**Background**

A marine research group studies how many small boats can share a sea-floor survey in sheltered tropical waters. It needs a battery-driven uncrewed catamaran survey boat that follows waypoints, searches the bottom by side-scan sonar and takes its tasks from shore. The group builds the boats for its own experiments, launches them from beaches and ramps, and repairs them in the field.

**Goals**

- Run for 2 hours at a total survey draw of 150 W.
- Pull at least 40 N ahead from rest, to hold station in a current, and turn on the spot.
- Carry the group's two side-scan transducers, one looking out to each side at 25° below the horizontal. Each measures 170 x 32 x 18 mm and has two M10 stems 120 mm apart.
- Carry a forward camera, satellite positioning, a data radio and a cellular link.
- Stop its propulsion by hand from alongside or by command from shore, while its data link stays on.
- Charge aboard, and let the batteries come out without disturbing the electronics.
- Stay afloat when flooded.

**Constraints**

- 40 boats a year.
- At most 1,300 mm long, 700 mm wide and 15 kg.
- Draught of at most 250 mm.
- Salt water, 0 to 50 °C. The enclosure is to meet IP67.
- Ashore, no weight may rest on the propulsion.
- A hard set-down on a ramp counts as three times the boat's weight, shared by both hulls.
- Any tall aerial must take a sideways knock of 30 N at its tip.
- Supply is 14.8 V nominal. The group's charger has two separate channels of 16.8 V and 3 A.

---

**What the boat has to carry and push**

Energy comes first. Two hours at 150 W is 300 Wh. One 14.8 V, 15 Ah pack holds 222 Wh and lasts 1.5 hours, so I need two, 444 Wh together. One in each hull also keeps the boat level from side to side.

I budget 12 kg for the boat, which displaces 11.7 litres of sea water. Each hull is 49 mm wide at the keel and flares by 12°, so at 116 mm immersion it is 99 mm wide and its section is about 8,600 mm². Each hull then needs some 680 mm of full section. The flat run of keel and the rising bows supply about that within a length of 1,158 mm. Skegs reach 52 mm lower, for a draught of about 170 mm.

**Steering without a rudder**

A single thruster with a rudder can't turn the boat without also driving it ahead, and the rudder stock is one more moving joint in sand and weed. I put a fixed ducted propeller under each stern instead, 466 mm apart. I estimate 23 N ahead and 18 N astern from each. One ahead and one astern give (23 + 18) x 0.233 = 9.6 N m of turning moment. The propellers are of opposite hand, so their torques cancel when running ahead.

The open ring between hub and duct is π(39² - 21²) = 3,390 mm². At 23 N the water leaves at 2.6 m/s, which takes 30 W ideally. At 40% efficiency that is 74 W, or 0.20 N m at 3,500 rpm. The motor is rated at 0.35 N m and peaks at 0.5 N m, so it drives the propeller directly, without a reducer.

A dry motor needs a rotating shaft seal, which sand would wear. I choose a flooded outrunner with a potted winding. Its 316 stainless shaft runs in two acetal sleeves that water lubricates. Ahead, the rotor plate presses on the aft sleeve's flange; astern, a collar presses on the front one. Four holes through rotor plate and propeller hub let sand and salt rinse out. The sleeves will wear in silty water, and are cheap to replace.

**A stern that comes off in one piece**

The speed controller makes heat and the sea is next to it. I cut a 100 x 34 mm window in each stern step and shut it from below with a 6 mm aluminium plate on an O-ring. The controller sits inside on a 7 mm raised pad, above any drip; the thruster hangs below on an acetal pylon, which sea water doesn't corrode. Each plate has a zinc anode. With the aft deck off and the leads unplugged inside, six M4 screws release plate, controller and thruster together. They enter blind holes, so they open no path for water.

The skegs are 10 mm ASA sheet. Their heels lie 10 mm below the nozzles. The boat's weight is ahead of the heels, so ashore it tips forward on to their sloping soles and lifts the nozzles further.

**Two formed shells and a frame**

At 40 boats a year, a glass laminate means hand work on every hull, and injection tools of this size would serve very few parts. Vacuum-formed ASA needs only two forms. It asks for draft and radii: 3° on the topsides, 6 mm on outer edges and 3 mm in hollow corners. The shells meet on their widest line, so each leaves its form freely. The finished wall is 2.3 mm. A strip bonded behind the butt joint lines up the rims.

Most flat parts are laser-cut from sheet; the rebated door frames are routed. Two 4 mm bulkheads cross both hulls, with a floor beam between them, and three rails are halved into all three. For a hard set-down, each hull takes 12 x 9.81 x 3 / 2 = 177 N, 233 mm from the centreline: 41 N m amidships. If the two bulkheads carried it all at their rail notches, where 34 mm of height is left, the stress would be 27 MPa. ASA yields near 45 MPa at room temperature, and the shells share the load. The sum leaves out the notches' sharp corners and the strength that ASA loses in a hot hull.

The bulkheads pass cables and bilge water, so they don't divide the boat into dry compartments. Four foam blocks hold about 5.9 litres against flooding.

**Getting in**

The aft deck and roof are flat 3 mm sheets over the electronics. Their sponge seals go from 6 mm to 4 mm, where the collars of blind nuts stop the screws. Screws stand at most 60 mm apart, and 42 mm along the ridge, where the ledge is a free strip that bears two seals.

A battery would pass a 152 mm deck hatch, but it would have to travel sideways over the trays into a hull. Each flank therefore has its own door, and the pack lifts out by a loop. The price is fourteen screws a side, which is slow on a beach. Daily charging goes through a capped port under the aft hatch, with one charger channel for each pack. A drip pan there shuts off everything live and also gives access to main switch and fuses.

**Sonar and aerials**

The hull side already looks 12° down. A wedge of 13° outside brings the transducer to 25°, and a matching wedge inside gives its nuts a square seat.

A 30 N knock on a 474 mm aerial puts 14 N m into the deck. A 4 mm aluminium doubler, up to 60 mm in radius, spreads it over the ASA.

**Power, stop and cables**

Each pack has its own fuse, switch pole, relay and controller, so the packs never meet. A failed pack costs one thruster, but the electronics draw from either pack through diodes. The red button breaks the relay coils' supply and leaves the electronics on. Releasing it starts nothing until the operator sends a reset, because the button also drops a relay latch. The autopilot's switch, which stops the drives on command, still lies outside that latch, so the drives can come back unasked after a restart of the autopilot. It must move into the latch before release.

Stern leads run high through notches in the aft bulkhead. Each duty has its own plug family or pin count, so leads are hard to mix up.

**Making and building**

Nozzle, propeller and other thruster bodies are printed in PA12 powder, since 80 sets a year don't justify moulds for such shapes. Shafts, collars and rotor plates are turned; pylons and heat plates are milled. Trays are laser-cut aluminium. Hatches, motors, aerials, connectors and electronic units are bought; the power board is made to my layout.

Skegs, wedges, frames, foam, cradles and seam strips are bonded in or on the open lower shell. The drives, tested on the bench, go under the sterns, then trays and harness go in. The upper shell is bonded on, the covers are screwed down, and batteries, hatch lids and aerials follow.

**Check against the brief**

- Volume: met; the forms are the only large tools.
- Size: met, 1,158 x 592 mm.
- Mass: 12 kg by estimate, within 15 kg; to be confirmed on the scales.
- Draught: about 170 mm by estimate; to be tested afloat.
- Endurance: met on paper. Charging through diodes leaves the packs about 6% short, so 417 Wh / 150 W = 2.8 hours.
- Pull and turning: 46 N and 9.6 N m by estimate; to be tested.
- Sonar: met, 25°.
- Camera, positioning and links: met, all aboard.
- Stop: met by the circuit for the button and a command from shore, which both leave the drives off until the operator's reset. Still open for a restart of the autopilot, until its switch is moved into the latch; the price will be a boat that may drift after a restart until it is reset or fetched. On loss of radio the boat keeps its drives to return. Crews must use the button before they touch a propeller.
- Supply, charger and battery access: met, with the fourteen screws as the trade-off.
- Flooded: to be tested. The foam lifts about 6 kg, and the plastics weigh little in water.
- IP67: to be tested at 1 m depth. The long sponge seals under creeping plastic covers are the weak spot. How far the covers bow under that 10 kPa has to be worked out first; if the seals open, the covers need ribs or thicker sheet.
- Salt water, 0 to 50 °C: to be tested; about 21 W of electronics heats a closed shell, with only a fan to stir the air. The temperature inside, in full sun, has to be worked out and held against the limits of packs and electronics.
- Standing ashore: met at rest, on the skegs. Not met in a stern-first set-down with the bows more than about 7° up, which touches the nozzles first. Before release, the heels must go deeper, by an amount to be worked out from the steepest set-down, and the soles must be redrawn with them so that the boat still stands steadily. The draught has about 80 mm to spare, but deeper skegs bend more in a hard landing.
- Set-down: 27 MPa in the bulkheads, but not shown to hold until notch corners and heat are worked in; rounder notches or thicker bulkheads are the remedy. Bonds and skegs to be tested.
- Aerial knock: to be tested.

The model doesn't yet have the changes due before release: it still has the heels at their present depth and the autopilot's switch outside the latch.

design.py (build123d, millimetres) builds the pieces and their assembly, and ends with product, the parts list, where each made piece names the folder of its shop programs. Its other words: bodies: what moves as one, the first standing still; joins: how the copies of a body hold; joints: a tree, each at 0 in the pose drawn; holds_by: the pair that keeps a setting, or hand, or load; cables: drawn only; order: each copy with the way it comes from, and how far; show: about six seconds of the product at work; comes_out: pulls right out; yearly: how many are made in a year; spec: the ratings, loads, sizes and flows of such a product; drives: what moves each axis; balances: it walks, flies, swims or balances. Part 1 of 3:

FILE: design.py
import functools
from math import asin, atan, atan2, ceil, copysign, cos, degrees, dist, pi, radians, sin, sqrt, tan

from build123d import *


# Hulls. x runs forward from the transoms, y to port, z up from the heels of the skegs.
LENGTH, HULL_Y, HULL_HALF, BOW_START = 1158, 233, 63, 750
STEP, KNUCKLE, SHEER, DECK_AFT, ROOF = 138, 232, 268, 265, 378
KEEL, KNEE_X, RAMP = 52, 610, 12  # flat bottom, which rises from its knee to the stem so that the boat floats level
TAIL_TIP, TAIL_HALF, TAIL_TAPER, TAIL_RAKE = 176, 5, 13, 35  # the boat tail under each stern step
FLARE, EDGE_R, ROOT_R = 12, 6, 3
DRAFT = 3  # on transoms and topsides
WALL = 2.3
SEAM, SHOULDER = 248, 258  # the two shells butt on their widest line
BOND, BUTT = 0.1, 0.18  # glue lines: on a face, and between the two trimmed rims or round a printed seat
# Bridge and deckhouse
RIDGE_X, ROOF_HALF = 519, 149
NOTCH_X, NOTCH_HALF, GUSSET_X, NOTCH_LEAN = 240, 90, 134, 26
NOSE_X, NOSE_HALF, CHEEK_X, NOSE_LEAN = 856, 86, 805, 42  # front of the bridge
FORE_X, FORE_CROSS, FORE_FALL = 680, 8.5, 1  # the foredecks fall outward and forward
DECK_T, SEAL_T, DECK_LIP, LEDGE, OPENING_R = 3, 4, 2, 16, 8
SEAL_FREE, SEAL_INSET = 6, 0.5  # the closed-cell sponge seals are squeezed by a third
SEAL_W, SEAL_EYE = 8, 16  # a narrow band, so that the covers keep it squeezed between their screws, and an eye round each screw
SCREW_LINE, SCREW_PITCH, M3_SINK, M3_HEAD = 7, 60, 6.9, 6.7  # flush screws round decks and flank panels
RIDGE_PITCH = 42  # closer along the ridge, where the ledge is a free strip that bears two seals
NUT_FLANGE, NUT_FLANGE_T, NUT_D, NUT_HOLE = 14, 1.2, 6, 6.1  # their blind nuts; the collars limit the squeeze
PANEL = [(408, 11), (704, 11), (687, 128), (408, 128)]  # x, and the way up the flank from the sheer
PANEL_T, PANEL_R, PANEL_GAP = 3, 4, 0.8
PANEL_LAP, PANEL_LEDGE = 6, 15  # each panel is the door to a battery, and shuts on a rebated frame
# Deck fittings
HATCH_D, HATCH_H, HATCH_LID_D, HATCH_AFT_U, HATCH_ROOF_X = 200, 6, 160, 400, 630
HATCH_CUT, HATCH_SPIGOT, HATCH_BORE, HATCH_PITCH, HATCH_CIRCLE, HATCH_SCREWS = 165, 163, 152, 4, 182, 6  # 6 inch deck plate
HATCH_SEAT, HATCH_CORD = 2, 2.5  # the lid's seat above the deck, and its ring of sponge cord
WELL_X, WELL_R, WELL_DEPTH, LID_BEAD_R = 46, 16, 12, 68  # finger wells, and the groove round them
BUTTON_AT, BUTTON_D, BUTTON_HOLE, BUTTON_STROKE = (562, -108), 30, 22.3, 4  # 22 mm panel cut-out, IEC 60947-5-1
BUTTON_BEZEL, BUTTON_DEPTH, BUTTON_THREAD = 3, 21, 13  # the switch under the button
MAST_U, MAST_Y, MAST_L, MAST_D, MAST_BASE_D, MAST_BASE_H = 294, 167, 474, 15, 27, 70
MAST_LEAN, MAST_TURN = 4, 40  # from square to the deck, inward and turned toward the bow
MAST_COLLAR, MAST_SLEEVE, MAST_PLUG = 7, 26, 18
N_THREAD, N_PITCH, N_HOLE, WEDGE_D, WEDGE_T = 15.9, 1.06, 17, 24, 2  # N connector, 5/8-24
N_NUT, N_TOP, N_TAIL, MAST_FOOT = 3, 24, 26, 13
DOUBLER_R, DOUBLER_T, DOUBLER_GAP = 60, 4, 1.5  # under each mast, for a knock of 30 N on its tip
WHIP_AT, WHIP_L, WHIP_D, WHIP_HINGE, WHIP_BEND, WHIP_PIN = (786, 190), 194, 15, 38, 7, 5
SMA_THREAD, SMA_PITCH, SMA_HOLE = 6.35, 0.7, 6.5  # SMA connector, 1/4-36
SMA_FLANGE, SMA_TOP, SMA_TAIL = 2.5, 11, 16
VENT_AT, VENT_HOLE = (128, 29), 6.2  # on the starboard flank
DOME_X, DOME_Z, DOME_R, DOME_T, DOME_FLANGE, DOME_HOLE = 797, 332, 55, 2.5, 122, 110.9
# Thruster, along its own z from the back of the stator base
THRUSTER_X, THRUSTER_Z, NOZZLE_R, DUCT_R, NOZZLE_FRONT, NOZZLE_BACK = 97, 58.5, 48.5, 39, 7, -42
HUB_R, CUP_R, BASE_L, WEB, TUBE_D, TUBE_FLAT, TUBE_END = 21, 18, 15, (5, 8), 12, 5.5, -19.5
ARMS, ARM_Z, FOOT_IN, FOOT_OUT, FOOT_W, FOOT_L, ARM_SEAT = 4, -1, 34.5, 44, 8, 9, 46
NOSE_L, NOSE_SCREW_R, NOSE_SEAT, LEAD_R, LEAD_D = 26, 15, 4, 11, 6.3
TAIL_FRONT, TAIL_BACK, VANES, VANE_T, VANE_L, VANE_R = -33, -66, 3, 2.5, 8, 41.4
VANE_FOOT_IN, VANE_FOOT_W, VANE_SEAT = 32.5, 6.5, 44
SHAFT_D, SHAFT_PLAY, SPIGOT_D, SPIGOT_PLAY = 5, 0.1, 4, 0.03
BUSH_D, BUSH_GRIP, BUSH_L, BUSH_FLANGE_D, BUSH_FLANGE_T, END_PLAY = 8, 0.08, 6, 11, 1.5, 0.3
COLLAR_D, COLLAR_L, SET_ANGLE = 13, 6, 45
STATOR_D, STATOR_PLAY, STACK, WINDING = 28, 0.3, (-16, -2), 3
RING_D, RING_BORE, RING_FRONT, MAGNETS, AIR_GAP = 36, 33, -1, 12, 0.5
ROTOR_BACK, ROTOR_T, ROTOR_FLANGE, ROTOR_SCREW_R, HUB_END = -28, 6, 2, 10, 2.5
FLUSH_D, FLUSH_R, FLUSH_HOLES = 5, 12.5, 4  # through rotor plate and hub, so that sand and salt rinse out of the motor
PROP_D, PROP_PITCH, BLADES, BLADE_Z = 76, 72, 3, -16
BLADE_ROWS = [(14, 19, 3), (23, 24, 2.4), (31, 28, 1.9), (39, 28, 1.5)]  # radius, chord, thickness
PAD_Y, PAD_Z, PAD_HOLES, PAD_W = 51.5, -20, 19, 28  # four M3 on a 19 mm square
PRINT_PLAY, CHAMFER, PILOT, M3_CLEAR, M4_CLEAR = 0.2, 0.3, 2.3, 3.4, 4.5
# Pylon and heat plate
PYLON_X, PYLON_SPAN, PYLON_W, PYLON_END_R, PYLON_BORE = 91, 124, 34, 8, 20
PYLON_M3_GRIP, PYLON_M4_GRIP, M3_WASHER_T, M4_WASHER_T = 14.5, 13.7, 0.5, 0.8
M3_HEAD_BORE, M4_HEAD_BORE, M4_SINK, M3_INSERT, M4_INSERT = 7.5, 9.5, 9.2, (4, 5.7), (5, 8)  # inserts: diameter, length
PLATE_L, PLATE_W, PLATE_T, PLATE_R, PLATE_SCREW_XS, PLATE_SCREW_Y = 146, 68, 6, 8, (-44, 19, 50), 28  # a driver passes the nozzle to each screw
WINDOW, WINDOW_R, BACKING_SIZE, BACKING_BORE_DEPTH = (100, 34), 8, (120, 70, 13), 9.5
BACKING_SPIGOT, SPIGOT_GAP, SCUPPER = 2, 0.2, (10, 3)  # the frame's spigot in the window, and the notches that drain it
ANODE_AT, ANODE_D, ANODE_H, ANODE_GRIP = (-61, 22), 18, 10, 6.5
PLATE_CORD, PLATE_GROOVE, PLATE_LAND = 3, (4, 2.2), 4.5  # O-ring 86 x 3, its groove, and the groove's distance from the window
ESC_X, ESC_SIZE, ESC_HOLES, ESC_PAD, ESC_PAD_R, ESC_THREAD, EAR_T, THERMAL_PAD = -11, (50, 24, 10), 62, (70, 24, 7), 3, 5.5, 2, 0.5
# Through the bottom
M10_HOLE, PENETRATOR_X, STEM_L, PENETRATOR_H = 10.2, 127, 16, 14
DRAIN_X, DRAIN_FLANGE, DRAIN_FLANGE_T, DRAIN_BOSS, DRAIN_L, DRAIN_SLOT = 290, 26, 1.5, 15, 12, (4, 4.5)
DRAIN_HEAD, DRAIN_STEM = 6, 14
HULL_RING, DECK_RING, BUTTON_RING, RING_CORD, RING_GROOVE = 11, 7, 24, 1.5, 1.1  # bores of the O-rings under the fittings
SONAR_X, SONAR_Z, SONAR_SIZE, SONAR_STEMS, SONAR_STEM_L, SONAR_HOLE = 490, 80, (170, 32, 18), 120, 30, 11
SONAR_DIP, SONAR_WEDGE_T = 25, 6  # each transducer looks outboard, so many degrees below the horizontal
PROBE_X, PROBE_SIZE = 365, (40, 20, 6)
SKEG_T, SKEG_HEEL, SKEG_TOP, SKEG_TOE, SKEG_SOLE, SKEG_R, SKEG_WINDOW = 10, 150, 108, 30, 6, 5, (32, 22)  # it takes the ground ahead of each thruster
SKEG_GAP = 0.5  # the glue line on the stern post, which takes up what the forming leaves
# Inner structure
STRIP_H, STRIP_T, STRIP_R = 20, 2, 5
BEAM_XS, BEAM_H, BEAM_HALF, BEAM_R, FLOOR_BEAM_X, FLOOR_BEAM_HALF = (335, 720), 40, 201, 12, 525, 167
BULKHEAD_T, CABLE_NOTCH, LIMBER_R, CABLE_HOLE, CABLE_HOLE_AT = 4, (64, 26), 8, 16, (145, 18)
RAIL, RAIL_Y, RAIL_XS, RAIL_LIMBER, LAP_PLAY = 12, 110, (245.5, 830), (3, 12), 0.1  # three rails are halved into the beams and carry the trays
STERN_FOAM, BOW_FOAM = (146, 144, 210), (270, 138, 234)  # length, bottom, top
PACK_Z, PACK_SIZE, PACK_LOOP, PACK_SOCKET_X = 140, (132, 58, 72), (44, 16, 18), -57
CRADLE_FLOOR, CRADLE_H, CRADLE_END, CRADLE_PLAY, STRAP_X, STRAP_W, STRAP_T = 4, 22, 3, 0.5, 36, 20, 1.2
# Trays and what they carry, about each tray's middle
TRAY_T, TRAY_R, TRAY_SCREWS, STANDOFF_D, STANDOFF_L = 1.5, 8, 122, 4.2, 8
POWER_X, POWER_TRAY, CONTROL_X, CONTROL_TRAY = 430, (176, 244), 632, (140, 256)
BOARD_X, BOARD_SIZE, BOARD_R, BOARD_HOLE, FUSE_AT, FUSE_PEG = 32, (108, 200, 1.6), 3, 3.2, (-38, 60), 2.4
BOARD_HOLES = [(x, hand * y) for x, y in ((-49, 42), (-26, 95), (49, 24), (49, 80)) for hand in (1, -1)] + [(-26, 0)]
# Each duty has a plug of its own family, so that none fits another's socket: length, width and height of the socket, and the plug's grip
PLUGS = {"Power": (15.6, 8.1, 16, 9), "Thruster": (12.6, 12.6, 14.8, 10), "Charge": (9.6, 9.6, 12.8, 8), "Computer": (7.9, 7.4, 9.4, 7),
         "Signal": (7.4, 5.8, 7, 2), "Link": (24.9, 5.8, 7, 2), "Stop": (6.7, 7.4, 9.9, 7), "Probe": (5.9, 4.5, 6, 2)}
BOARD_SOCKETS = {"J1": ("Power", -38, 82, 90), "J2": ("Power", -38, -82, 270), "J3": ("Charge", -38, 0, 90), "J4": ("Thruster", -12, 86, 0), "J5": ("Thruster", -12, -86, 180),
                 "J6": ("Stop", 47, -40, 90), "J7": ("Link", 47, 0, 90), "J8": ("Computer", 47, 67, 90), "J9": ("Signal", 47, -64, 90), "J10": ("Signal", 47, 48, 90),
                 "J11": ("Signal", 47, 36, 90), "J12": ("Probe", 47, 91, 90), "J13": ("Probe", 47, -91, 90)}  # family, x, y, turn
XT60_PITCH, XT60_HOLE, PLUG_GRIP = 7.2, 4.5, 0.04
MEGAFIT_PITCH, MEGAFIT_HOLE, MEGAFIT_PEGS, VH_PINS = 5.7, 1.8, (16.04, -3.17, 3), (3.96, 0.55, 1.7)  # pegs and pins: span, offset, diameter
WIRES_AT, WIRE_PITCH, WIRE_HOLE = (-28, 38), 12, 3.75  # the main switch's leads are soldered in
SWITCH_AT, SWITCH_HOLES, SWITCH_R, SWITCH_H, STUD_X, STUD_Z, STUD_L = (-55, 0), 44, 23, 60, 9, 24, 6
FAN_AT, FAN_SIZE, FAN_T, FAN_HOLES, FAN_BORE = (-55, 80), 40, 10, 32, 38
PILOT_AT, PILOT_SIZE, PILOT_PADS, DAMPER = (22, -8), (82, 44, 16), (60, 24), (18, 18, 3)
RECEIVER_AT, RECEIVER_SIZE = (-51, 10), (34, 22, 9)
COMPUTER_AT, COMPUTER_HOLES, USB_C_AT, USB_C_PLUG = (12, 98), (58, 49), (-31, -29), (12.3, 20, 6.5)  # Raspberry Pi hole pattern, M2.5; its USB-C socket faces outboard
SOUNDER_AT, SOUNDER_HOLES = (10, 42), (72, 42)
ROUTER_AT, ROUTER_SIZE, ROUTER_HOLES = (14, -71), (83, 74, 25), 94
RADIO_AT, RADIO_SIZE, RADIO_HOLES = (-54, -46), (57, 30, 13), 68
MOUNT_X, MOUNT_T, MOUNT_W, MOUNT_FOOT_T = 783, 8, 38, 3
CAMERA_SIZE, CAMERA_HOLES, LENS_HOLDER = 38, 28, 17
GNSS_AT, GNSS_D, GNSS_H, GNSS_STAND = (-25, -66), 50, 15, 44
CLIP_SIZE, CLIP_SADDLE, CLIP_EYE, CLIP_BORE = 28, 8, 5.5, 4.5
SIGNAL_CLIP, SONAR_CLIPS, COAX_CLIP = (450, 149), (-80, -25), (420, 128)
# The drip pan under the aft hatch, about the hatch's axis
PAN_DEPTH, PAN_WALL, PAN_FLOOR, PAN_DRAIN, LEAD_IN = 52, 1.5, 1.6, 5, 0.6
COAMING_H, SWITCH_ROOM, SWITCH_SEAL_D, SWITCH_SEAL_GRIP = 8, 4.5, 70, 1.5  # the main switch stands up through the floor, in a collar of sponge
FUSE_WINDOW_X, FUSE_WINDOW_R, FUSE_WINDOW_CORNER, COVER_SKIRT, COVER_PLAY, COVER_SCREW_ANGLE, COVER_BOSS = 10, 71, 4, 5, 0.4, 42, 9
PORT_AT, PORT_THREAD, PORT_HOLE, PORT_RING, PORT_FLANGE = (-16, -58), 13, 13.3, 14, (20, 3)  # round IP68 connector, M13 x 1
PORT_NOSE, PORT_STEM, PORT_TAIL, PORT_NUT, PORT_CAP_D = 8, 7, 13, (17, 3), 18

OUTER_Y, INNER_Y = HULL_Y + HULL_HALF, HULL_Y - HULL_HALF
CORE_HALF = HULL_HALF - EDGE_R
BOW_R = ((LENGTH - EDGE_R - BOW_START) ** 2 + CORE_HALF**2) / (2 * CORE_HALF)
CREASE = KNUCKLE - 4
GUSSET_WAY = 180 + degrees(atan2(NOTCH_X - GUSSET_X, INNER_Y - NOTCH_HALF))
CHEEK_WAY = degrees(atan2(NOSE_X - CHEEK_X, INNER_Y - NOSE_HALF))
STRIP_Z, FLOOR_Z = SEAM - STRIP_H / 2, KNUCKLE + WALL + BOND
TRAY_Z, CAMERA_X = FLOOR_Z + RAIL, MOUNT_X - MOUNT_T - BOARD_SIZE[2]
FORE_AFT, FORE_AHEAD = (BEAM_XS[1] + way * (BULKHEAD_T / 2 + BOND) for way in (-1, 1))  # the fore bulkhead's faces locate cradles and sensor mount
PACK_X, MOUNT_FOOT = FORE_AFT - CRADLE_END - CRADLE_PLAY - PACK_SIZE[0] / 2, MOUNT_X - FORE_AHEAD
PYLON_H, MAST_STACK = STEP - PLATE_T - THRUSTER_Z - PAD_Y, DECK_T + BOND + DOUBLER_T
NUT_L, FRAME_T = BOND + WALL + SEAL_T, PANEL_T + SEAL_T
SONAR_TILT = SONAR_DIP - FLARE
SONAR_GRIP = 2 * SONAR_WEDGE_T + (WALL + 2 * BOND) / cos(radians(SONAR_TILT))
PYLON_PAD_X, LEAD_X = THRUSTER_X + PAD_Z - PYLON_X, PENETRATOR_X - PYLON_X
ROTOR_FACE, COLLAR_Z = TUBE_END - BUSH_FLANGE_T - END_PLAY / 2, WEB[1] + BUSH_FLANGE_T + END_PLAY / 2
SHAFT_L, VANE_Z = COLLAR_Z + COLLAR_L + 0.5 - ROTOR_BACK, NOZZLE_BACK + VANE_L / 2
BIG = 2 * LENGTH
UP, DOWN = (Align.CENTER, Align.CENTER, Align.MIN), (Align.CENTER, Align.CENTER, Align.MAX)


def facet(point, way, lean):
    """The plane through point that faces the bearing way (0 ahead, 90 to port) and leans back from upright."""
    return Plane(point, z_dir=(cos(radians(way)) * cos(radians(lean)), sin(radians(way)) * cos(radians(lean)), sin(radians(lean))))


def side(x, y, way, lean, z=SEAM):
    """A side of the shells' core, from height z: at the seam the core lies one edge radius inside the outline."""
    inset = EDGE_R + (z - SEAM) * tan(radians(DRAFT))
    return facet((x - inset * cos(radians(way)), y - inset * sin(radians(way)), z), way, lean)


def both(*planes):
    return [q for p in planes for q in (p, Plane((p.origin.X, -p.origin.Y, p.origin.Z), z_dir=(p.z_dir.X, -p.z_dir.Y, p.z_dir.Z)))]


TRANSOM, OUTBOARD, INBOARD = (0, 0, 180), (0, OUTER_Y, 90), (0, INNER_Y, 270)
GUSSET, NOTCH = (GUSSET_X, INNER_Y, GUSSET_WAY), (NOTCH_X, 0, 180)
NOSE, CHEEK = (NOSE_X, 0, 0), (CHEEK_X, INNER_Y, CHEEK_WAY)
DECK = Plane((0, 0, DECK_AFT), x_dir=(RIDGE_X, 0, ROOF - DECK_AFT), z_dir=(DECK_AFT - ROOF, 0, RIDGE_X))
ROOF_TOP = Plane.XY.offset(ROOF)
FOREFOOT, STERN_POST = facet((KNEE_X, 0, KEEL), 0, RAMP - 90), facet((TAIL_TIP, 0, STEP), 180, -TAIL_RAKE)
FLANK = Plane((0, OUTER_Y, SHEER), x_dir=(1, 0, 0), z_dir=(0, ROOF - SHEER, OUTER_Y - ROOF_HALF))
FOREDECK = Plane((FORE_X, OUTER_Y, SHEER), z_dir=(tan(radians(FORE_FALL)), tan(radians(FORE_CROSS)), 1))
FLANKS = [FLANK, Plane((0, -OUTER_Y, SHEER), x_dir=(1, 0, 0), z_dir=(0, SHEER - ROOF, OUTER_Y - ROOF_HALF))]  # port, starboard
DOME_RISE = side(*NOSE, NOSE_LEAN, SHOULDER).to_local_coords(Vector(DOME_X, 0, DOME_Z)).Z - EDGE_R  # of its centre over the facet
DOME_SEAT = facet((DOME_X, 0, DOME_Z), 0, NOSE_LEAN).offset(-DOME_RISE)
VENT_SEAT = FLANKS[1].location * Pos(*VENT_AT)
SIDES = (1, -1)  # port, starboard
PLATE_SCREWS = [(x, hand * PLATE_SCREW_Y) for x in PLATE_SCREW_XS for hand in SIDES]


def whip_seat(hand):
    n = FOREDECK.z_dir
    z = SHEER - ((WHIP_AT[0] - FORE_X) * n.X + (WHIP_AT[1] - OUTER_Y) * n.Y) / n.Z
    return Plane((WHIP_AT[0], hand * WHIP_AT[1], z), x_dir=(0, hand * n.Z, -n.Y), z_dir=(n.X, hand * n.Y, n.Z))


# ---------------------------------------------------------------- the form of the boat


def faceted(low, high, planes):
    """A block between two corners, less all that lies outside the planes."""
    with BuildPart() as block:
        with Locations(low):
            Box(*(b - a for a, b in zip(low, high)), align=Align.MIN)
        for plane in planes:
            split(bisect_by=plane, keep=Keep.BOTTOM)
    return block.part


def half_width(z):
    """Of a hull's core, at height z."""
    return CORE_HALF - (SEAM - max(z, CREASE)) * tan(radians(DRAFT)) - max(CREASE - z, 0) * tan(radians(FLARE))


def hull_form(start, rows):
    """One hull about y = 0: the half section through rows (half width, z) runs straight, then sweeps in to the stem."""
    with BuildPart() as hull:
        with BuildSketch(Plane.YZ.offset(BOW_START)) as half:
            Polygon((0, rows[0][1]), *rows, (0, rows[-1][1]), align=None)
        extrude(half.sketch, amount=BOW_START - start, dir=(-1, 0, 0))
        revolve(half.sketch.faces(), Axis((BOW_START, CORE_HALF - BOW_R, 0), (0, 0, -1)), 20)
        split(bisect_by=Plane.XZ, keep=Keep.BOTTOM)
        mirror(about=Plane.XZ)
    return hull.part


def inside_edges(shape):
    """The sharp edges along which two faces meet in a hollow."""
    solid, faces, found = shape.solid(), {}, []
    for face in solid.faces():
        for edge in face.edges():
            faces.setdefault(edge, []).append(face)
    for edge, pair in faces.items():
        if len(pair) == 2:
            a, b = (face.normal_at(edge @ 0.5) for face in pair)
            if a.cross(b).length > 0.02 and solid.is_inside(edge @ 0.5 + (a - b).normalized() * 0.2):
                found.append(edge)
    return found


@functools.cache
def upper_core():
    """Deckhouse, stern wings and foredecks, one edge radius inside their skin."""
    foot, top, lean = SEAM - 30, ROOF + 30, tan(radians(DRAFT))
    deck, roof, flank, fore = (plane.offset(-EDGE_R) for plane in (DECK, ROOF_TOP, FLANK, FOREDECK))
    outboard = side(*OUTBOARD, DRAFT)
    house = faceted((0, -BIG, foot), (BIG, BIG, top), [deck, roof, side(*NOSE, NOSE_LEAN, SHOULDER), side(*NOSE, DRAFT), side(*NOTCH, NOTCH_LEAN, SHOULDER), side(*NOTCH, DRAFT),
                                                      *both(flank, outboard, side(*CHEEK, NOSE_LEAN, SHOULDER), side(*CHEEK, DRAFT))])
    wing = faceted((0, 0, foot), (RIDGE_X - 100, BIG, top), [deck, flank, outboard, side(*INBOARD, DRAFT), side(*TRANSOM, DRAFT)])
    gusset = faceted((GUSSET_X - 30, NOTCH_HALF - 30, foot), (RIDGE_X - 140, BIG, top), [deck, flank, outboard, side(*GUSSET, NOTCH_LEAN, SHOULDER), side(*GUSSET, DRAFT)])
    bow = hull_form(RIDGE_X, [(CORE_HALF - (z - SEAM) * lean, z) for z in (foot, SHEER + 40)]).moved(Pos(0, HULL_Y))
    with BuildPart() as core:
        add([wing, gusset, bow.split(fore, Keep.BOTTOM).split(flank, Keep.BOTTOM)])
        mirror(about=Plane.XZ)
        add(house)
    return core.part


@functools.cache
def lower_core():
    """Both hulls and the tunnel roof, one edge radius inside their skin."""
    top, keel = SEAM + 30, KEEL + EDGE_R
    tail = faceted((0, -BIG, 0), (BIG, BIG, top), [*both(facet((TAIL_TIP, TAIL_HALF, STEP), 90 + TAIL_TAPER, -FLARE)), STERN_POST])
    step = faceted((-BIG, -HULL_Y, KEEL / 2), (RIDGE_X, HULL_Y, STEP + EDGE_R), []) - tail
    hull = hull_form(0, [(half_width(z), z) for z in (keel, CREASE, top)]).split(side(*TRANSOM, -DRAFT), Keep.BOTTOM).split(FOREFOOT.offset(-EDGE_R), Keep.BOTTOM) - step
    bridge = faceted((0, -HULL_Y, KNUCKLE + EDGE_R), (BIG, HULL_Y, top), [side(*NOTCH, -DRAFT), side(*NOSE, -DRAFT), *both(side(*CHEEK, -DRAFT))])
    gusset = faceted((GUSSET_X - 20, NOTCH_HALF - 30, KNUCKLE + EDGE_R), (RIDGE_X, HULL_Y - 20, top), [side(*GUSSET, -DRAFT)])
    with BuildPart() as core:
        add([hull.moved(Pos(0, HULL_Y)), gusset])
        mirror(about=Plane.XZ)
        add(bridge)
    return core.part


def skin(core, depth, keep):
    """A shell's form, depth under its outer face; it runs on past the seam for trimming."""
    with BuildPart() as form:
        add(core)
        offset(amount=EDGE_R - depth, kind=Kind.ARC)
        split(bisect_by=Plane.XY.offset(SEAM + (15 if keep == Keep.BOTTOM else -15)), keep=keep)
        fillet(inside_edges(form.part), ROOT_R + depth)
    return form.part


def deck_flat(plane):
    """The flat of the upper shell that lies in this plane."""
    flat = max((f for f in upper_core().faces() if f.normal_at().dot(plane.z_dir) > 0.9999), key=lambda f: f.area)
    return plane.offset(-EDGE_R).to_local_coords(flat)


def deck_outline(plane, grow):
    flat = deck_flat(plane)
    with BuildSketch() as outline:
        add(flat)
        offset(amount=grow - OPENING_R * (grow < 0), kind=Kind.ARC)
        if grow < 0:
            offset(amount=OPENING_R, kind=Kind.ARC)
        split(bisect_by=Plane(plane.to_local_coords(Vector(RIDGE_X, 0, ROOF)), z_dir=(1, 0, 0)), keep=Keep.BOTTOM if plane is DECK else Keep.TOP)
    return outline.sketch


def panel_flat(hand):
    with BuildSketch() as flat:
        Polygon(*[(x, -hand * up) for x, up in PANEL[::-hand]], align=None)
    return flat.face()


def panel_outline(grow, hand=1):
    flat = panel_flat(hand)
    with BuildSketch() as outline:
        add(flat)
        offset(amount=grow, kind=Kind.INTERSECTION)
        fillet(outline.vertices(), PANEL_R + grow if grow > -PANEL_R else OPENING_R)
    return outline.sketch


def screw_line(plane, flat):
    """Places round a flat's edge: one in each corner, and evenly spaced between the corners."""
    edges = flat.outer_wire().offset_2d(-SCREW_LINE, Kind.INTERSECTION).edges()
    spans = [ceil(edge.length / (RIDGE_PITCH if abs(plane.from_local_coords(edge @ 0.5).X - RIDGE_X) < LEDGE and plane not in FLANKS else SCREW_PITCH)) for edge in edges]
    spots = sorted((round(p.X, 1), round(p.Y, 1)) for edge, n in zip(edges, spans) for p in (edge @ (k / n) for k in range(n + 1)))
    return [spot for k, spot in enumerate(spots) if all(dist(spot, other) > NUT_FLANGE for other in spots[:k])]


@functools.cache
def cover_screws():
    """For aft deck, roof, port and starboard panel: its plane, and the places of its screws there."""
    return [(plane, screw_line(plane, deck_flat(plane))) for plane in (DECK, ROOF_TOP)] + [(plane, screw_line(plane, panel_flat(hand))) for plane, hand in zip(FLANKS, SIDES)]


def inner_half(z):
    """Of the room in a hull amidships, less the glue line."""
    return half_width(z) + (EDGE_R - WALL - BOND) / cos(radians(FLARE if z < CREASE else DRAFT))


def keel_z(x):
    return KEEL + max(x - KNEE_X, 0) * tan(radians(RAMP))


def sonar_seat(hand):
    """On the outer skin of a hull's outboard side; its z points into the hull."""
    y = HULL_Y + half_width(SONAR_Z) + EDGE_R / cos(radians(FLARE))
    return Pos(SONAR_X, hand * y, SONAR_Z) * Rot(0, 0, 90 - 90 * hand) * Rot(90 - FLARE, 0, 0)


def bottom_holes():
    """Place and diameter of each hole in the lower shell; z points into the hull."""
    holes = [(Pos(PYLON_X + x, hand * HULL_Y + y, STEP), M4_CLEAR) for hand in SIDES for x, y in PLATE_SCREWS]
    holes += [(Pos(DRAIN_X, hand * HULL_Y, KEEL), M10_HOLE) for hand in SIDES]
    shift = WALL / 2 * tan(radians(SONAR_TILT))
    return holes + [(sonar_seat(hand) * Pos(way * SONAR_STEMS / 2, shift), SONAR_HOLE) for hand in SIDES for way in SIDES]


def window_outline(grow=0):
    """The opening in each stern step, through which the speed controller goes in."""
    with BuildSketch() as outline:
        RectangleRounded(WINDOW[0] + 2 * grow, WINDOW[1] + 2 * grow, WINDOW_R + grow)
    return outline.sketch


def grid(at, dx, dy):
    return sorted({(at[0] + i * dx / 2, at[1] + j * dy / 2) for i in SIDES for j in SIDES})


# ---------------------------------------------------------------- shells and decks
@functools.cache
def make_lower_shell():
    with BuildPart() as shell:
        add(skin(lower_core(), 0, Keep.BOTTOM))
        split(bisect_by=Plane.XY.offset(SEAM - BUTT / 2), keep=Keep.BOTTOM)
        add(skin(lower_core(), WALL, Keep.BOTTOM), mode=Mode.SUBTRACT)
        with BuildSketch(Plane.XY.offset(STEP)), Locations(*grid((PYLON_X, 0), 0, 2 * HULL_Y)):
            RectangleRounded(*WINDOW, WINDOW_R)
        extrude(amount=WALL + 1, both=True, mode=Mode.SUBTRACT)
        for d in (M4_CLEAR, M10_HOLE, SONAR_HOLE):
            with Locations(*[place for place, size in bottom_holes() if size == d]):
                Cylinder(d / 2, 3 * WALL, mode=Mode.SUBTRACT)
    return shell.part


@functools.cache
def make_upper_shell():
    openings = [(plane, deck_outline(plane, -LEDGE)) for plane in (DECK, ROOF_TOP)]
    openings += [(plane, panel_outline(PANEL_GAP, hand)) for plane, hand in zip(FLANKS, SIDES)]
    with BuildPart() as shell:
        add(skin(upper_core(), 0, Keep.TOP))
        split(bisect_by=Plane.XY.offset(SEAM + BUTT / 2))
        add(skin(upper_core(), WALL, Keep.TOP), mode=Mode.SUBTRACT)
        for plane, outline in openings:
            with BuildSketch(plane):
                add(outline)
            extrude(amount=WALL + 1, both=True, mode=Mode.SUBTRACT)
        for seat, d in [(DOME_SEAT.location, DOME_HOLE), (VENT_SEAT, VENT_HOLE), *[(whip_seat(hand).location, SMA_HOLE) for hand in SIDES]]:
            with Locations(seat):
                Cylinder(d / 2, 3 * WALL, mode=Mode.SUBTRACT)
        with Locations(*[plane.location * Pos(*spot) for plane, spots in cover_screws()[:2] for spot in spots]):
            Cylinder(NUT_HOLE / 2, 3 * WALL, mode=Mode.SUBTRACT)
    return shell.part


def deck_plate(k, hatch_x, holes, d):
    plane, screws = cover_screws()[k]
    outline = deck_outline(plane, DECK_LIP)
    with BuildPart() as plate:
        with BuildSketch():
            add(outline)
            with Locations((hatch_x, 0)):
                Circle(HATCH_CUT / 2, mode=Mode.SUBTRACT)
                with PolarLocations(HATCH_CIRCLE / 2, HATCH_SCREWS, start_angle=30):
                    Circle(M4_CLEAR / 2, mode=Mode.SUBTRACT)
            with Locations(*holes):
                Circle(d / 2, mode=Mode.SUBTRACT)
        extrude(amount=DECK_T)
        with Locations(*[(*spot, DECK_T) for spot in screws]):
            CounterSinkHole(M3_CLEAR / 2, M3_SINK / 2, counter_sink_angle=90)
    return plate.part


def make_aft_deck():
    return deck_plate(0, HATCH_AFT_U, [(MAST_U, hand * MAST_Y) for hand in SIDES], N_HOLE)


def make_roof():
    return deck_plate(1, HATCH_ROOF_X, [BUTTON_AT], BUTTON_HOLE)


def gasket(outer, inner, screws):
    """At its free thickness."""
    with BuildSketch() as opening:
        add(inner)
        with Locations(*screws):
            Circle(SEAL_EYE / 2, mode=Mode.SUBTRACT)
    with BuildPart() as ring:
        with BuildSketch():
            add(outer)
            add(opening.sketch, mode=Mode.SUBTRACT)
            with Locations(*screws):
                Circle(NUT_HOLE / 2, mode=Mode.SUBTRACT)
        extrude(amount=SEAL_FREE)
    return ring.part


def make_deck_seal():
    return gasket(deck_outline(DECK, DECK_LIP - SEAL_INSET), deck_outline(DECK, DECK_LIP - SEAL_INSET - SEAL_W), cover_screws()[0][1])


def make_roof_seal():
    return gasket(deck_outline(ROOF_TOP, DECK_LIP - SEAL_INSET), deck_outline(ROOF_TOP, DECK_LIP - SEAL_INSET - SEAL_W), cover_screws()[1][1])


def make_panel_seal():
    return gasket(panel_outline(-SEAL_INSET), panel_outline(-SEAL_INSET - SEAL_W), cover_screws()[2][1])


def flank_panel(k):
    outline, screws = panel_outline(0, SIDES[k]), cover_screws()[2 + k][1]
    with BuildPart() as panel:
        with BuildSketch():
            add(outline)
        extrude(amount=PANEL_T)
        with Locations(*[(*spot, PANEL_T) for spot in screws]):
            CounterSinkHole(M3_CLEAR / 2, M3_SINK / 2, counter_sink_angle=90)
    return panel.part


def make_port_flank_panel():
    return flank_panel(0)


def make_starboard_flank_panel():
    return flank_panel(1)


def panel_frame(k):
    """Its rim is bonded behind the flank; its ledge is as thick as the shell, and takes the same nuts as the decks."""
    (rim, rebate, opening), screws = (panel_outline(grow, SIDES[k]) for grow in (PANEL_LAP, PANEL_GAP, -PANEL_LEDGE)), cover_screws()[2 + k][1]
    with BuildPart() as frame:
        with BuildSketch():
            add(rim)
            add(opening, mode=Mode.SUBTRACT)
            with Locations(*screws):
                Circle(NUT_HOLE / 2, mode=Mode.SUBTRACT)
        extrude(amount=FRAME_T)
        with BuildSketch(Plane.XY.offset(WALL)):
            add(rebate)
        extrude(amount=FRAME_T, mode=Mode.SUBTRACT)
    return frame.part


def make_port_panel_frame():
    return panel_frame(0)


def make_starboard_panel_frame():
    return panel_frame(1)


def make_mast_doubler():
    """About the mast's hole; it fills the deck's opening from ledge to ledge."""
    room = deck_outline(DECK, -LEDGE - DOUBLER_GAP).moved(Pos(-MAST_U, -MAST_Y))
    with BuildPart() as doubler:
        with BuildSketch():
            Circle(DOUBLER_R)
            add(room, mode=Mode.INTERSECT)
            offset(amount=-DOUBLER_T, kind=Kind.ARC)
            offset(amount=DOUBLER_T, kind=Kind.ARC)
            Circle(N_HOLE / 2, mode=Mode.SUBTRACT)
        extrude(amount=DOUBLER_T)
    return doubler.part


def make_mast_wedge():
    """A bevel washer: a pair of them sets the mast's lean."""
    with BuildPart() as wedge:
        Cylinder(WEDGE_D / 2, 2 * WEDGE_T, align=UP)
        Cylinder(N_HOLE / 2, 2 * WEDGE_T, align=UP, mode=Mode.SUBTRACT)
        split(bisect_by=Plane((0, 0, WEDGE_T), z_dir=(0, sin(radians(MAST_LEAN)), cos(radians(MAST_LEAN)))), keep=Keep.BOTTOM)
    return wedge.part


def make_skeg():
    """Side view, x forward and y up. It is bonded to stern post, keel and forefoot; the drain plug sits in its window."""
    post_x = lambda z: TAIL_TIP - (EDGE_R + SKEG_GAP) / cos(radians(TAIL_RAKE)) + (STEP - z) * tan(radians(TAIL_RAKE))
    keel, toe = KEEL - BOND, KNEE_X + SKEG_TOE
    with BuildPart() as skeg:
        with BuildSketch() as outline:
            Polygon((SKEG_HEEL, 0), (SKEG_HEEL + 4 * SKEG_R, 0), (KNEE_X, keel - SKEG_SOLE), (toe, keel_z(toe) - SKEG_SOLE / 2), (toe, keel_z(toe) - BOND), (KNEE_X, keel),
                    (post_x(keel), keel), (post_x(SKEG_TOP), SKEG_TOP), (post_x(SKEG_TOP) - SKEG_R, SKEG_TOP), align=None)
            fillet(outline.vertices().sort_by(Axis.X)[0], SKEG_R)
            fillet(outline.vertices().sort_by_distance((post_x(keel), keel, 0))[0], SKEG_R)
            with Locations((DRAIN_X, keel)):
                RectangleRounded(SKEG_WINDOW[0], 2 * SKEG_WINDOW[1], SKEG_R, mode=Mode.SUBTRACT)
        extrude(amount=SKEG_T)
    return skeg.part


def make_sonar_wedge():
    """One outside the skin aims the transducer; one inside backs its nuts."""
    with BuildPart() as wedge:
        Box(*SONAR_SIZE[:2], 2 * SONAR_WEDGE_T, align=UP)
        split(bisect_by=Plane((0, 0, SONAR_WEDGE_T), z_dir=(0, -sin(radians(SONAR_TILT)), cos(radians(SONAR_TILT)))), keep=Keep.BOTTOM)
        with GridLocations(SONAR_STEMS, 0, 2, 1):
            Cylinder(M10_HOLE / 2, 2 * SONAR_WEDGE_T, align=UP, mode=Mode.SUBTRACT)
    return wedge.part


# ---------------------------------------------------------------- inner structure
@functools.cache
def seam_outline():
    """The room inside both shells at the top and bottom of the seam strips, less the glue line."""
    core = section(lower_core(), Plane.XY.offset(STRIP_Z + BOND)).moved(Pos(0, 0, -STRIP_Z - BOND))
    with BuildSketch() as outline:
        add(core)
        offset(amount=EDGE_R + ROOT_R - BOND, kind=Kind.ARC)
        offset(amount=-ROOT_R - WALL - STRIP_R, kind=Kind.ARC)
        offset(amount=STRIP_R, kind=Kind.ARC)
    return outline.sketch


@functools.cache
def make_seam_strip():
    """The backing strip behind the seam, from the middle of the notch round one hull to the middle of the nose."""
    outline = seam_outline()
    with BuildPart() as strip:
        with BuildSketch():
            add(outline)
            offset(outline, amount=-STRIP_T, kind=Kind.ARC, mode=Mode.SUBTRACT)
            split(bisect_by=Plane.XZ.offset(-BOND), keep=Keep.BOTTOM)
        extrude(amount=STRIP_H / 2, both=True)
    return strip.part


def halve_for_rails():
    """Cuts the rails' notches into the foot of the beam that is being sketched."""
    with Locations((0, FLOOR_Z)), GridLocations(RAIL_Y, 0, 3, 1):
        Rectangle(RAIL + 2 * LAP_PLAY, RAIL + 2 * LAP_PLAY, mode=Mode.SUBTRACT)


def bore_for_cables():
    with Locations((0, FLOOR_Z + CABLE_HOLE_AT[1])), GridLocations(2 * CABLE_HOLE_AT[0], 0, 2, 1):
        Circle(CABLE_HOLE / 2, mode=Mode.SUBTRACT)


def bulkhead(x, notched):
    """Both hulls' bulkheads in one with the beam on the tunnel roof; the seam strips rest on its shoulders."""
    foot, shoulder = keel_z(x + BULKHEAD_T / 2) + (WALL + BOND) / cos(radians(RAMP * (x > KNEE_X))), STRIP_Z - BOND
    rows = [(inner_half(z), z) for z in (foot, CREASE - 0.5, shoulder)]
    with BuildPart() as frame:
        with BuildSketch() as outline:
            with GridLocations(2 * HULL_Y, 0, 2, 1):
                Polygon(*rows, *[(-y, z) for y, z in rows[::-1]], align=None)
            fillet(outline.vertices().group_by(Axis.Y)[0], EDGE_R)
            with Locations((0, FLOOR_Z + BEAM_H / 2)):
                Rectangle(2 * BEAM_HALF, BEAM_H)
            fillet(outline.vertices().group_by(Axis.Y)[-1], BEAM_R)
            fillet(outline.vertices().filter_by(lambda v: abs(v.Y - FLOOR_Z) < BOND), ROOT_R + WALL)
            with Locations(*grid((0, foot), 2 * HULL_Y, 0)):
                Circle(LIMBER_R, mode=Mode.SUBTRACT)
            halve_for_rails()
            if notched:
                with Locations(*grid((0, shoulder), 2 * HULL_Y, 0)):
                    RectangleRounded(CABLE_NOTCH[0], 2 * CABLE_NOTCH[1], LIMBER_R, mode=Mode.SUBTRACT)
            else:
                bore_for_cables()
        extrude(amount=BULKHEAD_T)
    return frame.part


def make_aft_bulkhead():
    return bulkhead(BEAM_XS[0], True)


def make_fore_bulkhead():
    return bulkhead(BEAM_XS[1], False)


def make_floor_beam():
    with BuildPart() as beam:
        with BuildSketch() as outline:
            with Locations((0, FLOOR_Z + BEAM_H / 2)):
                Rectangle(2 * FLOOR_BEAM_HALF, BEAM_H)
            fillet(outline.vertices().group_by(Axis.Y)[-1], BEAM_R)
            halve_for_rails()
            bore_for_cables()
        extrude(amount=BULKHEAD_T)
    return beam.part


RAIL_TAPS = [x + way * TRAY_SCREWS / 2 for x in (POWER_X, CONTROL_X) for way in (-1, 1)]


def make_floor_rail():
    """Side view, x forward and y up from the tunnel roof."""
    with BuildPart() as rail:
        with BuildSketch():
            with Locations((sum(RAIL_XS) / 2, RAIL / 2)):
                Rectangle(RAIL_XS[1] - RAIL_XS[0], RAIL)
            with Locations(*[(x, RAIL) for x in (*BEAM_XS, FLOOR_BEAM_X)]):
                Rectangle(BULKHEAD_T + 2 * LAP_PLAY, RAIL, mode=Mode.SUBTRACT)
            with Locations(*[(x + RAIL_LIMBER[1], 0) for x in (BEAM_XS[0], FLOOR_BEAM_X)]):
                Circle(RAIL_LIMBER[0], mode=Mode.SUBTRACT)
        extrude(amount=RAIL)
        with Locations(*[(x, RAIL / 2, RAIL / 2) for x in RAIL_TAPS]):
            Cylinder(4 / 2, RAIL, rotation=(90, 0, 0), mode=Mode.SUBTRACT)  # M4
    return rail.part


def foam_cut(size, bow):
    """Half width in the middle of a foam block, and the angle at which its sides close in."""
    length, bottom, top = size
    run = BEAM_XS[1] + BULKHEAD_T / 2 + length - BOW_START
    taper = atan((BOW_R - sqrt(BOW_R**2 - run**2)) / length) if bow else 0
    return inner_half((bottom + top) / 2) - 1 - length / 2 * tan(taper), degrees(taper)


def foam_block(size, bow):
    (length, bottom, top), (half, taper) = size, foam_cut(size, bow)
    with BuildPart() as block:
        Box(length, 2 * HULL_HALF, top - bottom)
        for plane in both(Plane((0, half, 0), z_dir=(tan(radians(taper)), 1, -tan(radians(FLARE))))):
            split(bisect_by=plane, keep=Keep.BOTTOM)
    return block.part


def make_stern_foam():
    return foam_block(STERN_FOAM, False)


def make_bow_foam():
    return foam_block(BOW_FOAM, True)


def make_cradle():
    """It wedges between the sides of the hull against the fore bulkhead. The straps run through its slots and are glued under its floor."""
    length, width = (size + 2 * CRADLE_PLAY for size in PACK_SIZE[:2])
    rows = [(inner_half(PACK_Z - CRADLE_FLOOR + z), z) for z in (0, CRADLE_H)]
    with BuildPart() as cradle:
        with BuildSketch(Plane.YZ):
            Polygon(*rows, *[(-y, z) for y, z in rows[::-1]], align=None)
        extrude(amount=length / 2 + CRADLE_END, both=True)
        with Locations((0, 0, CRADLE_FLOOR)):
            Box(length, width, CRADLE_H, align=UP, mode=Mode.SUBTRACT)
        with GridLocations(2 * STRAP_X, PACK_SIZE[1] + 2 * STRAP_T, 2, 2):
            Box(STRAP_W + 2, 2 * STRAP_T, CRADLE_H, align=UP, mode=Mode.SUBTRACT)
        with Locations((0, 0, CRADLE_FLOOR)):
            Box(STRAP_X, 2 * HULL_HALF, CRADLE_H, align=UP, mode=Mode.SUBTRACT)
        Box(STRAP_X, PACK_SIZE[1] / 2, CRADLE_FLOOR, align=UP, mode=Mode.SUBTRACT)
    return cradle.part


SWITCH_STANDS, FAN_STANDS = grid(SWITCH_AT, SWITCH_HOLES, SWITCH_HOLES), grid(FAN_AT, FAN_HOLES, FAN_HOLES)
POWER_STANDS = [(BOARD_X + x, y) for x, y in BOARD_HOLES] + SWITCH_STANDS + FAN_STANDS
CONTROL_STANDS = grid(SOUNDER_AT, *SOUNDER_HOLES) + grid(ROUTER_AT, ROUTER_HOLES, 0) + grid(RADIO_AT, 0, RADIO_HOLES)
COMPUTER_STANDS, TRAY_HOLES = grid(COMPUTER_AT, *COMPUTER_HOLES), grid((0, 0), TRAY_SCREWS, 2 * RAIL_Y)


def tray(size, stands, airways):
    with BuildPart() as plate:
        with BuildSketch():
            RectangleRounded(*size, TRAY_R)
            with Locations(*TRAY_HOLES):
                Circle(M4_CLEAR / 2, mode=Mode.SUBTRACT)
            with Locations(*stands):
                Circle(STANDOFF_D / 2, mode=Mode.SUBTRACT)
            with Locations(*airways):
                Circle(FAN_HOLES / 2, mode=Mode.SUBTRACT)
        extrude(amount=TRAY_T)
    return plate.part


def make_power_tray():
    return tray(POWER_TRAY, POWER_STANDS, [FAN_AT, *grid((BOARD_X, 0), BOARD_SIZE[0] / 2.5, BOARD_SIZE[1] / 1.5), *grid((BOARD_X, 0), BOARD_SIZE[0] / 2.5, BOARD_SIZE[1] / 4)])


def make_control_tray():
    return tray(CONTROL_TRAY, CONTROL_STANDS + COMPUTER_STANDS, [COMPUTER_AT, SOUNDER_AT, ROUTER_AT])


def make_damping_pad():
    with BuildPart() as pad:
        with BuildSketch():
            RectangleRounded(*DAMPER[:2], 2)
        extrude(amount=DAMPER[2])
    return pad.part


def sockets_of(family):
    return {ref: Pos(x, y) * Rot(0, 0, turn) for ref, (kind, x, y, turn) in BOARD_SOCKETS.items() if kind == family}


def make_power_board():
    with BuildPart() as board:
        with BuildSketch():
            RectangleRounded(*BOARD_SIZE[:2], BOARD_R)
            with Locations(*BOARD_HOLES):
                Circle(BOARD_HOLE / 2, mode=Mode.SUBTRACT)
            with Locations(*sockets_of("Power").values()), GridLocations(XT60_PITCH, 0, 2, 1):
                Circle(XT60_HOLE / 2, mode=Mode.SUBTRACT)
            with Locations(*sockets_of("Thruster").values()), GridLocations(MEGAFIT_PITCH, MEGAFIT_PITCH, 2, 2):
                Circle(MEGAFIT_HOLE / 2, mode=Mode.SUBTRACT)
            for family, (span, shift, d) in (("Thruster", MEGAFIT_PEGS), ("Computer", VH_PINS)):
                with Locations(*sockets_of(family).values()), Locations(*grid((0, shift), span, 0)):
                    Circle(d / 2, mode=Mode.SUBTRACT)
            with Locations(*grid((WIRES_AT[0], 0), WIRE_PITCH, 2 * WIRES_AT[1])):
                Circle(WIRE_HOLE / 2, mode=Mode.SUBTRACT)
            with Locations(*grid((FUSE_AT[0], 0), 0, 2 * FUSE_AT[1])):
                Circle(FUSE_PEG / 2, mode=Mode.SUBTRACT)
        extrude(amount=BOARD_SIZE[2])
    return board.part


PAN = Plane(DECK.location * Pos(HATCH_AFT_U, 0, SEAL_T + DECK_T - PAN_DEPTH))
PAN_R, COAMING_TOP = HATCH_SPIGOT / 2 + BUTT, PAN_FLOOR + COAMING_H
COVER_SCREWS = [Rot(0, 0, hand * COVER_SCREW_ANGLE) * Pos(FUSE_WINDOW_R + PAN_WALL / 2 - COVER_BOSS / 2, 0) for hand in SIDES]


def switch_way(z):
    """Where the main switch's upright axis passes, at height z in the pan."""
    return Pos((POWER_X + SWITCH_AT[0] - PAN.offset(z).origin.X) / PAN.x_dir.X, 0)


def fuse_window(grow):
    with BuildSketch() as outline:
        Circle(FUSE_WINDOW_R + grow)
        split(bisect_by=Plane.YZ.offset(FUSE_WINDOW_X - grow))
        fillet(outline.vertices().group_by(Axis.X)[0], FUSE_WINDOW_CORNER + grow)
    return outline.sketch


def make_drip_pan():
    """Bonded round the aft hatch's spigot, it shuts the opening off from all that is live, and holds the charge port.
    Its floor falls with the deck to a drain behind the aft bulkhead. The fuses are reached through its window."""
    window, coaming = fuse_window(0), fuse_window(PAN_WALL)
    with BuildPart() as pan:
        Cylinder(PAN_R + PAN_WALL, PAN_DEPTH - DECK_T - BOND, align=UP)
        with Locations((0, 0, PAN_FLOOR)):
            Cylinder(PAN_R, PAN_DEPTH, align=UP, mode=Mode.SUBTRACT)
        chamfer(pan.edges().group_by(Axis.Z)[-1].sort_by(SortBy.RADIUS)[0], LEAD_IN)
        with BuildSketch():
            add(coaming)
            with Locations(switch_way(COAMING_TOP / 2)):
                Circle(SWITCH_R + SWITCH_ROOM + PAN_WALL)
                Rectangle(SWITCH_SEAL_D / 2, PAN_DRAIN, align=(Align.MAX, Align.CENTER), mode=Mode.SUBTRACT)
        extrude(amount=COAMING_TOP)
        with BuildSketch():
            add(window)
            with Locations(*COVER_SCREWS):
                Circle(COVER_BOSS / 2, mode=Mode.SUBTRACT)
            with Locations(switch_way(COAMING_TOP / 2)):
                Circle(SWITCH_R + SWITCH_ROOM)
            with Locations(PORT_AT):
                Circle(PORT_HOLE / 2)
            with Locations((PAN_DRAIN / 2 + PRINT_PLAY - PAN_R, 0)):
                Circle(PAN_DRAIN / 2)
        extrude(amount=COAMING_TOP, mode=Mode.SUBTRACT)
        with Locations((0, 0, COAMING_TOP)), Locations(*COVER_SCREWS):
            Cylinder(M3_INSERT[0] / 2, M3_INSERT[1] + 1.3, align=DOWN, mode=Mode.SUBTRACT)
    return pan.part


def make_fuse_cover():
    """Top down. Its skirt hangs over the coaming of the pan's window."""
    outside, inside = fuse_window(2 * PAN_WALL + COVER_PLAY), fuse_window(PAN_WALL + COVER_PLAY)
    with BuildPart() as cover:
        extrude(outside, amount=PAN_FLOOR + COVER_SKIRT)
        with BuildSketch(Plane.XY.offset(PAN_FLOOR)):
            add(inside)
        extrude(amount=COVER_SKIRT, mode=Mode.SUBTRACT)
        chamfer(cover.faces().sort_by(Axis.Z)[-1].inner_wires()[0].edges(), LEAD_IN)
        with Locations(*COVER_SCREWS):
            Cylinder(M3_CLEAR / 2, PAN_FLOOR, align=UP, mode=Mode.SUBTRACT)
    return cover.part


def make_switch_seal():
    """At its free size; it is stuck under the pan, and stretches over the switch as the deck comes down."""
    with BuildPart() as collar:
        with BuildSketch():
            Circle(SWITCH_SEAL_D / 2)
            Circle(SWITCH_R - SWITCH_SEAL_GRIP, mode=Mode.SUBTRACT)
        extrude(amount=SEAL_FREE)
    return collar.part

def make_sensor_mount():
    """The camera's post, with the satellite receiver's stand beside it; the camera is screwed to its back and looks through its fork.
    It straddles the middle rail and stands against the fore bulkhead, which centre it in the dome."""
    eye = DOME_Z - FLOOR_Z
    with BuildPart() as mount:
        with BuildSketch():
            with Locations((-MOUNT_FOOT / 2, (MOUNT_W / 2 + GNSS_AT[1] - DAMPER[1]) / 2)):
                RectangleRounded(MOUNT_FOOT, MOUNT_W / 2 - GNSS_AT[1] + DAMPER[1], 3)
        extrude(amount=MOUNT_FOOT_T)
        with Locations((-MOUNT_T / 2, 0)):
            Box(MOUNT_T, MOUNT_W, eye + CAMERA_SIZE / 2, align=UP)
        with BuildSketch(Plane.XZ):
            Polygon((-MOUNT_FOOT, 0), (0, 0), (0, eye - CAMERA_SIZE / 3), align=None)
        extrude(amount=MOUNT_T / 2, both=True)
        with Locations((-MOUNT_FOOT / 2, 0)):
            Box(MOUNT_FOOT, RAIL + MOUNT_T, RAIL + MOUNT_T / 2, align=UP)
            Box(MOUNT_FOOT, RAIL + 2 * PRINT_PLAY, RAIL + PRINT_PLAY, align=UP, mode=Mode.SUBTRACT)
        with Locations(GNSS_AT):
            Box(DAMPER[0] + 2, DAMPER[1] + 2, GNSS_STAND, align=UP)
        with BuildSketch(Plane.YZ):
            with Locations((0, eye + CAMERA_SIZE / 2)):
                Rectangle(LENS_HOLDER + 2, CAMERA_SIZE + LENS_HOLDER + 2)
            with Locations((0, eye)), GridLocations(CAMERA_HOLES, CAMERA_HOLES, 2, 2):
                Circle(PILOT / 2)
        extrude(amount=-MOUNT_T, mode=Mode.SUBTRACT)
    return mount.part


# ---------------------------------------------------------------- thruster
def ogive(base, tip, radius):
    """A cone of the thruster's pod, from its full radius at z = base to its blunt tip."""
    with BuildPart() as cone:
        with BuildSketch(Plane.XZ):
            with BuildLine():
                TangentArc((radius, base), (1.5, tip), tangent=(0, tip - base))
                Polyline((1.5, tip), (0, tip), (0, base), (radius, base))
            make_face()
        revolve(axis=Axis.Z)
    return cone.part


def radial(r, z):
    """The plane square to x at radius r; its own x runs along the thruster."""
    return Plane((r, 0, z), x_dir=(0, 0, 1), z_dir=(1, 0, 0))


def make_nozzle():
    throat, lip = ARM_Z - FOOT_L / 2 - 0.5, NOZZLE_FRONT - 3
    with BuildPart() as nozzle:
        with BuildSketch(Plane.XZ):
            with BuildLine():
                bell = TangentArc((DUCT_R, throat), (NOZZLE_R - 5, NOZZLE_FRONT - 1), tangent=(0, 1))
                ThreePointArc(bell @ 1, (NOZZLE_R - 3, NOZZLE_FRONT), (NOZZLE_R, lip))
                Polyline((NOZZLE_R, lip), (NOZZLE_R, throat), (VANE_R + 2.6, NOZZLE_BACK), (VANE_R + 0.6, NOZZLE_BACK))
                TangentArc((DUCT_R, NOZZLE_BACK + VANE_L), (VANE_R + 0.6, NOZZLE_BACK), tangent=(0, -1))
                Line((DUCT_R, NOZZLE_BACK + VANE_L), (DUCT_R, throat))
            make_face()
        revolve(axis=Axis.Z)
        with BuildSketch(Plane.XZ.offset(-PAD_Y)):
            with Locations((0, PAD_Z)):
                RectangleRounded(PAD_W, PAD_W, 4.5)
            with Locations((0, throat)):
                SlotOverall(2 * (lip - throat), 12, rotation=90)
        extrude(amount=PAD_Y - VANE_R - 0.6)
        with BuildSketch(Plane.XZ.offset(-PAD_Y)):
            with Locations((0, PAD_Z)), GridLocations(PAD_HOLES, PAD_HOLES, 2, 2):
                Circle(M3_INSERT[0] / 2)
        extrude(amount=M3_INSERT[1] + 1.3, mode=Mode.SUBTRACT)
        with PolarLocations(0, ARMS):
            with Locations((0, 0, ARM_Z - FOOT_L / 2)):
                Box(FOOT_OUT + BOND, FOOT_W + 2 * PRINT_PLAY, 2 * FOOT_L, align=(Align.MIN, Align.CENTER, Align.MIN), mode=Mode.SUBTRACT)
            with Locations(radial(ARM_SEAT, ARM_Z).location):
                Cylinder(M3_CLEAR / 2, 5, align=DOWN, mode=Mode.SUBTRACT)
                Cylinder(3.1, 8, align=UP, mode=Mode.SUBTRACT)
        with PolarLocations(0, VANES, start_angle=30):
            with Locations((0, 0, NOZZLE_BACK)):
                Box(VANE_R + BOND, VANE_FOOT_W + 2 * PRINT_PLAY, VANE_L, align=(Align.MIN, Align.CENTER, Align.MIN), mode=Mode.SUBTRACT)
            with Locations(radial(VANE_SEAT, VANE_Z).location):
                Cylinder(M3_CLEAR / 2, 5, align=DOWN, mode=Mode.SUBTRACT)
                Cylinder(3.1, 8, align=UP, mode=Mode.SUBTRACT)
    return nozzle.part


def make_tail_cone():
    outside, room = ogive(TAIL_FRONT, TAIL_BACK, HUB_R), ogive(TAIL_FRONT, TAIL_BACK + 4, HUB_R - 2.5)
    with BuildPart() as vane:
        with BuildSketch(radial(0, VANE_Z)):
            RectangleRounded(VANE_L, VANE_T, 1)
        extrude(amount=VANE_FOOT_IN)
        with BuildSketch(radial(VANE_FOOT_IN, VANE_Z)):
            RectangleRounded(VANE_L, VANE_FOOT_W, 2)
        extrude(amount=VANE_R - VANE_FOOT_IN)
        with Locations(radial(VANE_R, VANE_Z).location):
            Cylinder(PILOT / 2, 7.7, align=DOWN, mode=Mode.SUBTRACT)
    with BuildPart() as cone:
        add(outside)
        with PolarLocations(0, VANES, start_angle=30):
            add(vane.part)
        add(room, mode=Mode.SUBTRACT)
    return cone.part


def make_stator_base():
    with BuildPart() as arm:
        for r, z, chord, thick in ((CUP_R + 1, BASE_L / 2, BASE_L - 2, 4.5), (FOOT_IN + 1, ARM_Z, FOOT_L - 1, 4)):
            with BuildSketch(radial(r, z)):
                SlotOverall(chord, thick)
        loft(ruled=True)
        with BuildSketch(radial(FOOT_IN, ARM_Z)):
            Rectangle(FOOT_L, FOOT_W)
        extrude(amount=FOOT_OUT - FOOT_IN)
        with Locations(radial(FOOT_OUT, ARM_Z).location):
            Cylinder(PILOT / 2, 8.3, align=DOWN, mode=Mode.SUBTRACT)
    with BuildPart() as base:
        with BuildSketch(Plane.XZ):
            shoulder = STACK[1] + WINDING
            Polygon((BUSH_D / 2, TUBE_END), (TUBE_D / 2 - 0.5, TUBE_END), (TUBE_D / 2, TUBE_END + 0.5), (TUBE_D / 2, shoulder), (TUBE_D / 2 + 1, shoulder), (TUBE_D / 2 + 1, WEB[0]),
                    (CUP_R, WEB[0]), (CUP_R, 0), (HUB_R, 0), (HUB_R, BASE_L), (CUP_R, BASE_L), (CUP_R, WEB[1]), (BUSH_D / 2, WEB[1]), align=None)
        revolve(axis=Axis.Z)
        with Locations((TUBE_FLAT, 0, shoulder)):  # the flat keys the stator
            Box(2, TUBE_D, shoulder - TUBE_END, align=(Align.MIN, Align.CENTER, Align.MAX), mode=Mode.SUBTRACT)
        with PolarLocations(0, ARMS):
            add(arm.part)
        with Locations(*[(hand * NOSE_SCREW_R, 0, BASE_L) for hand in SIDES]):
            Cylinder(3.7, BASE_L - 2.5, align=DOWN)
            Cylinder(PILOT / 2, 10.5, align=DOWN, mode=Mode.SUBTRACT)
        with Locations((0, LEAD_R, WEB[0]), (0, -LEAD_R, WEB[0])):  # the motor lead, and a way for cooling water
            Cylinder(LEAD_D / 2 + 0.5, WEB[1] - WEB[0], align=UP, mode=Mode.SUBTRACT)
        with Locations(Rot(0, 0, SET_ANGLE) * Pos(CUP_R, 0, BASE_L)):  # the key reaches the collar's screw here
            Box(8, 4.5, 10, mode=Mode.SUBTRACT)
    return base.part


def make_nose_cone():
    outside, room = ogive(BASE_L, BASE_L + NOSE_L, HUB_R), ogive(BASE_L, BASE_L + NOSE_L - 3, CUP_R - 2)
    with BuildPart() as cone:
        add(outside)
        add(room, mode=Mode.SUBTRACT)
        with BuildSketch(Plane.XY.offset(BASE_L)):  # pilot in the base
            Circle(CUP_R - PRINT_PLAY)
            Circle(CUP_R - 2, mode=Mode.SUBTRACT)
            Rectangle(2 * HUB_R, 9, mode=Mode.SUBTRACT)
        extrude(amount=-2)
        with Locations(*[(hand * NOSE_SCREW_R, 0, BASE_L) for hand in SIDES]):
            Cylinder(4.6, NOSE_SEAT, align=UP)
            Cylinder(M3_CLEAR / 2, NOSE_SEAT, align=UP, mode=Mode.SUBTRACT)
            with Locations((0, 0, NOSE_SEAT)):
                Cylinder(3.1, NOSE_L, align=UP, mode=Mode.SUBTRACT)
        with BuildSketch(Plane.XZ.offset(-LEAD_R + LEAD_D)):  # notch for the motor lead
            with Locations((0, BASE_L + 5)):
                SlotOverall(NOSE_L, LEAD_D + 2, rotation=90)
        extrude(amount=-HUB_R, mode=Mode.SUBTRACT)
    return cone.part


FLUSH_WAYS = list(PolarLocations(FLUSH_R, FLUSH_HOLES, start_angle=180 / FLUSH_HOLES))
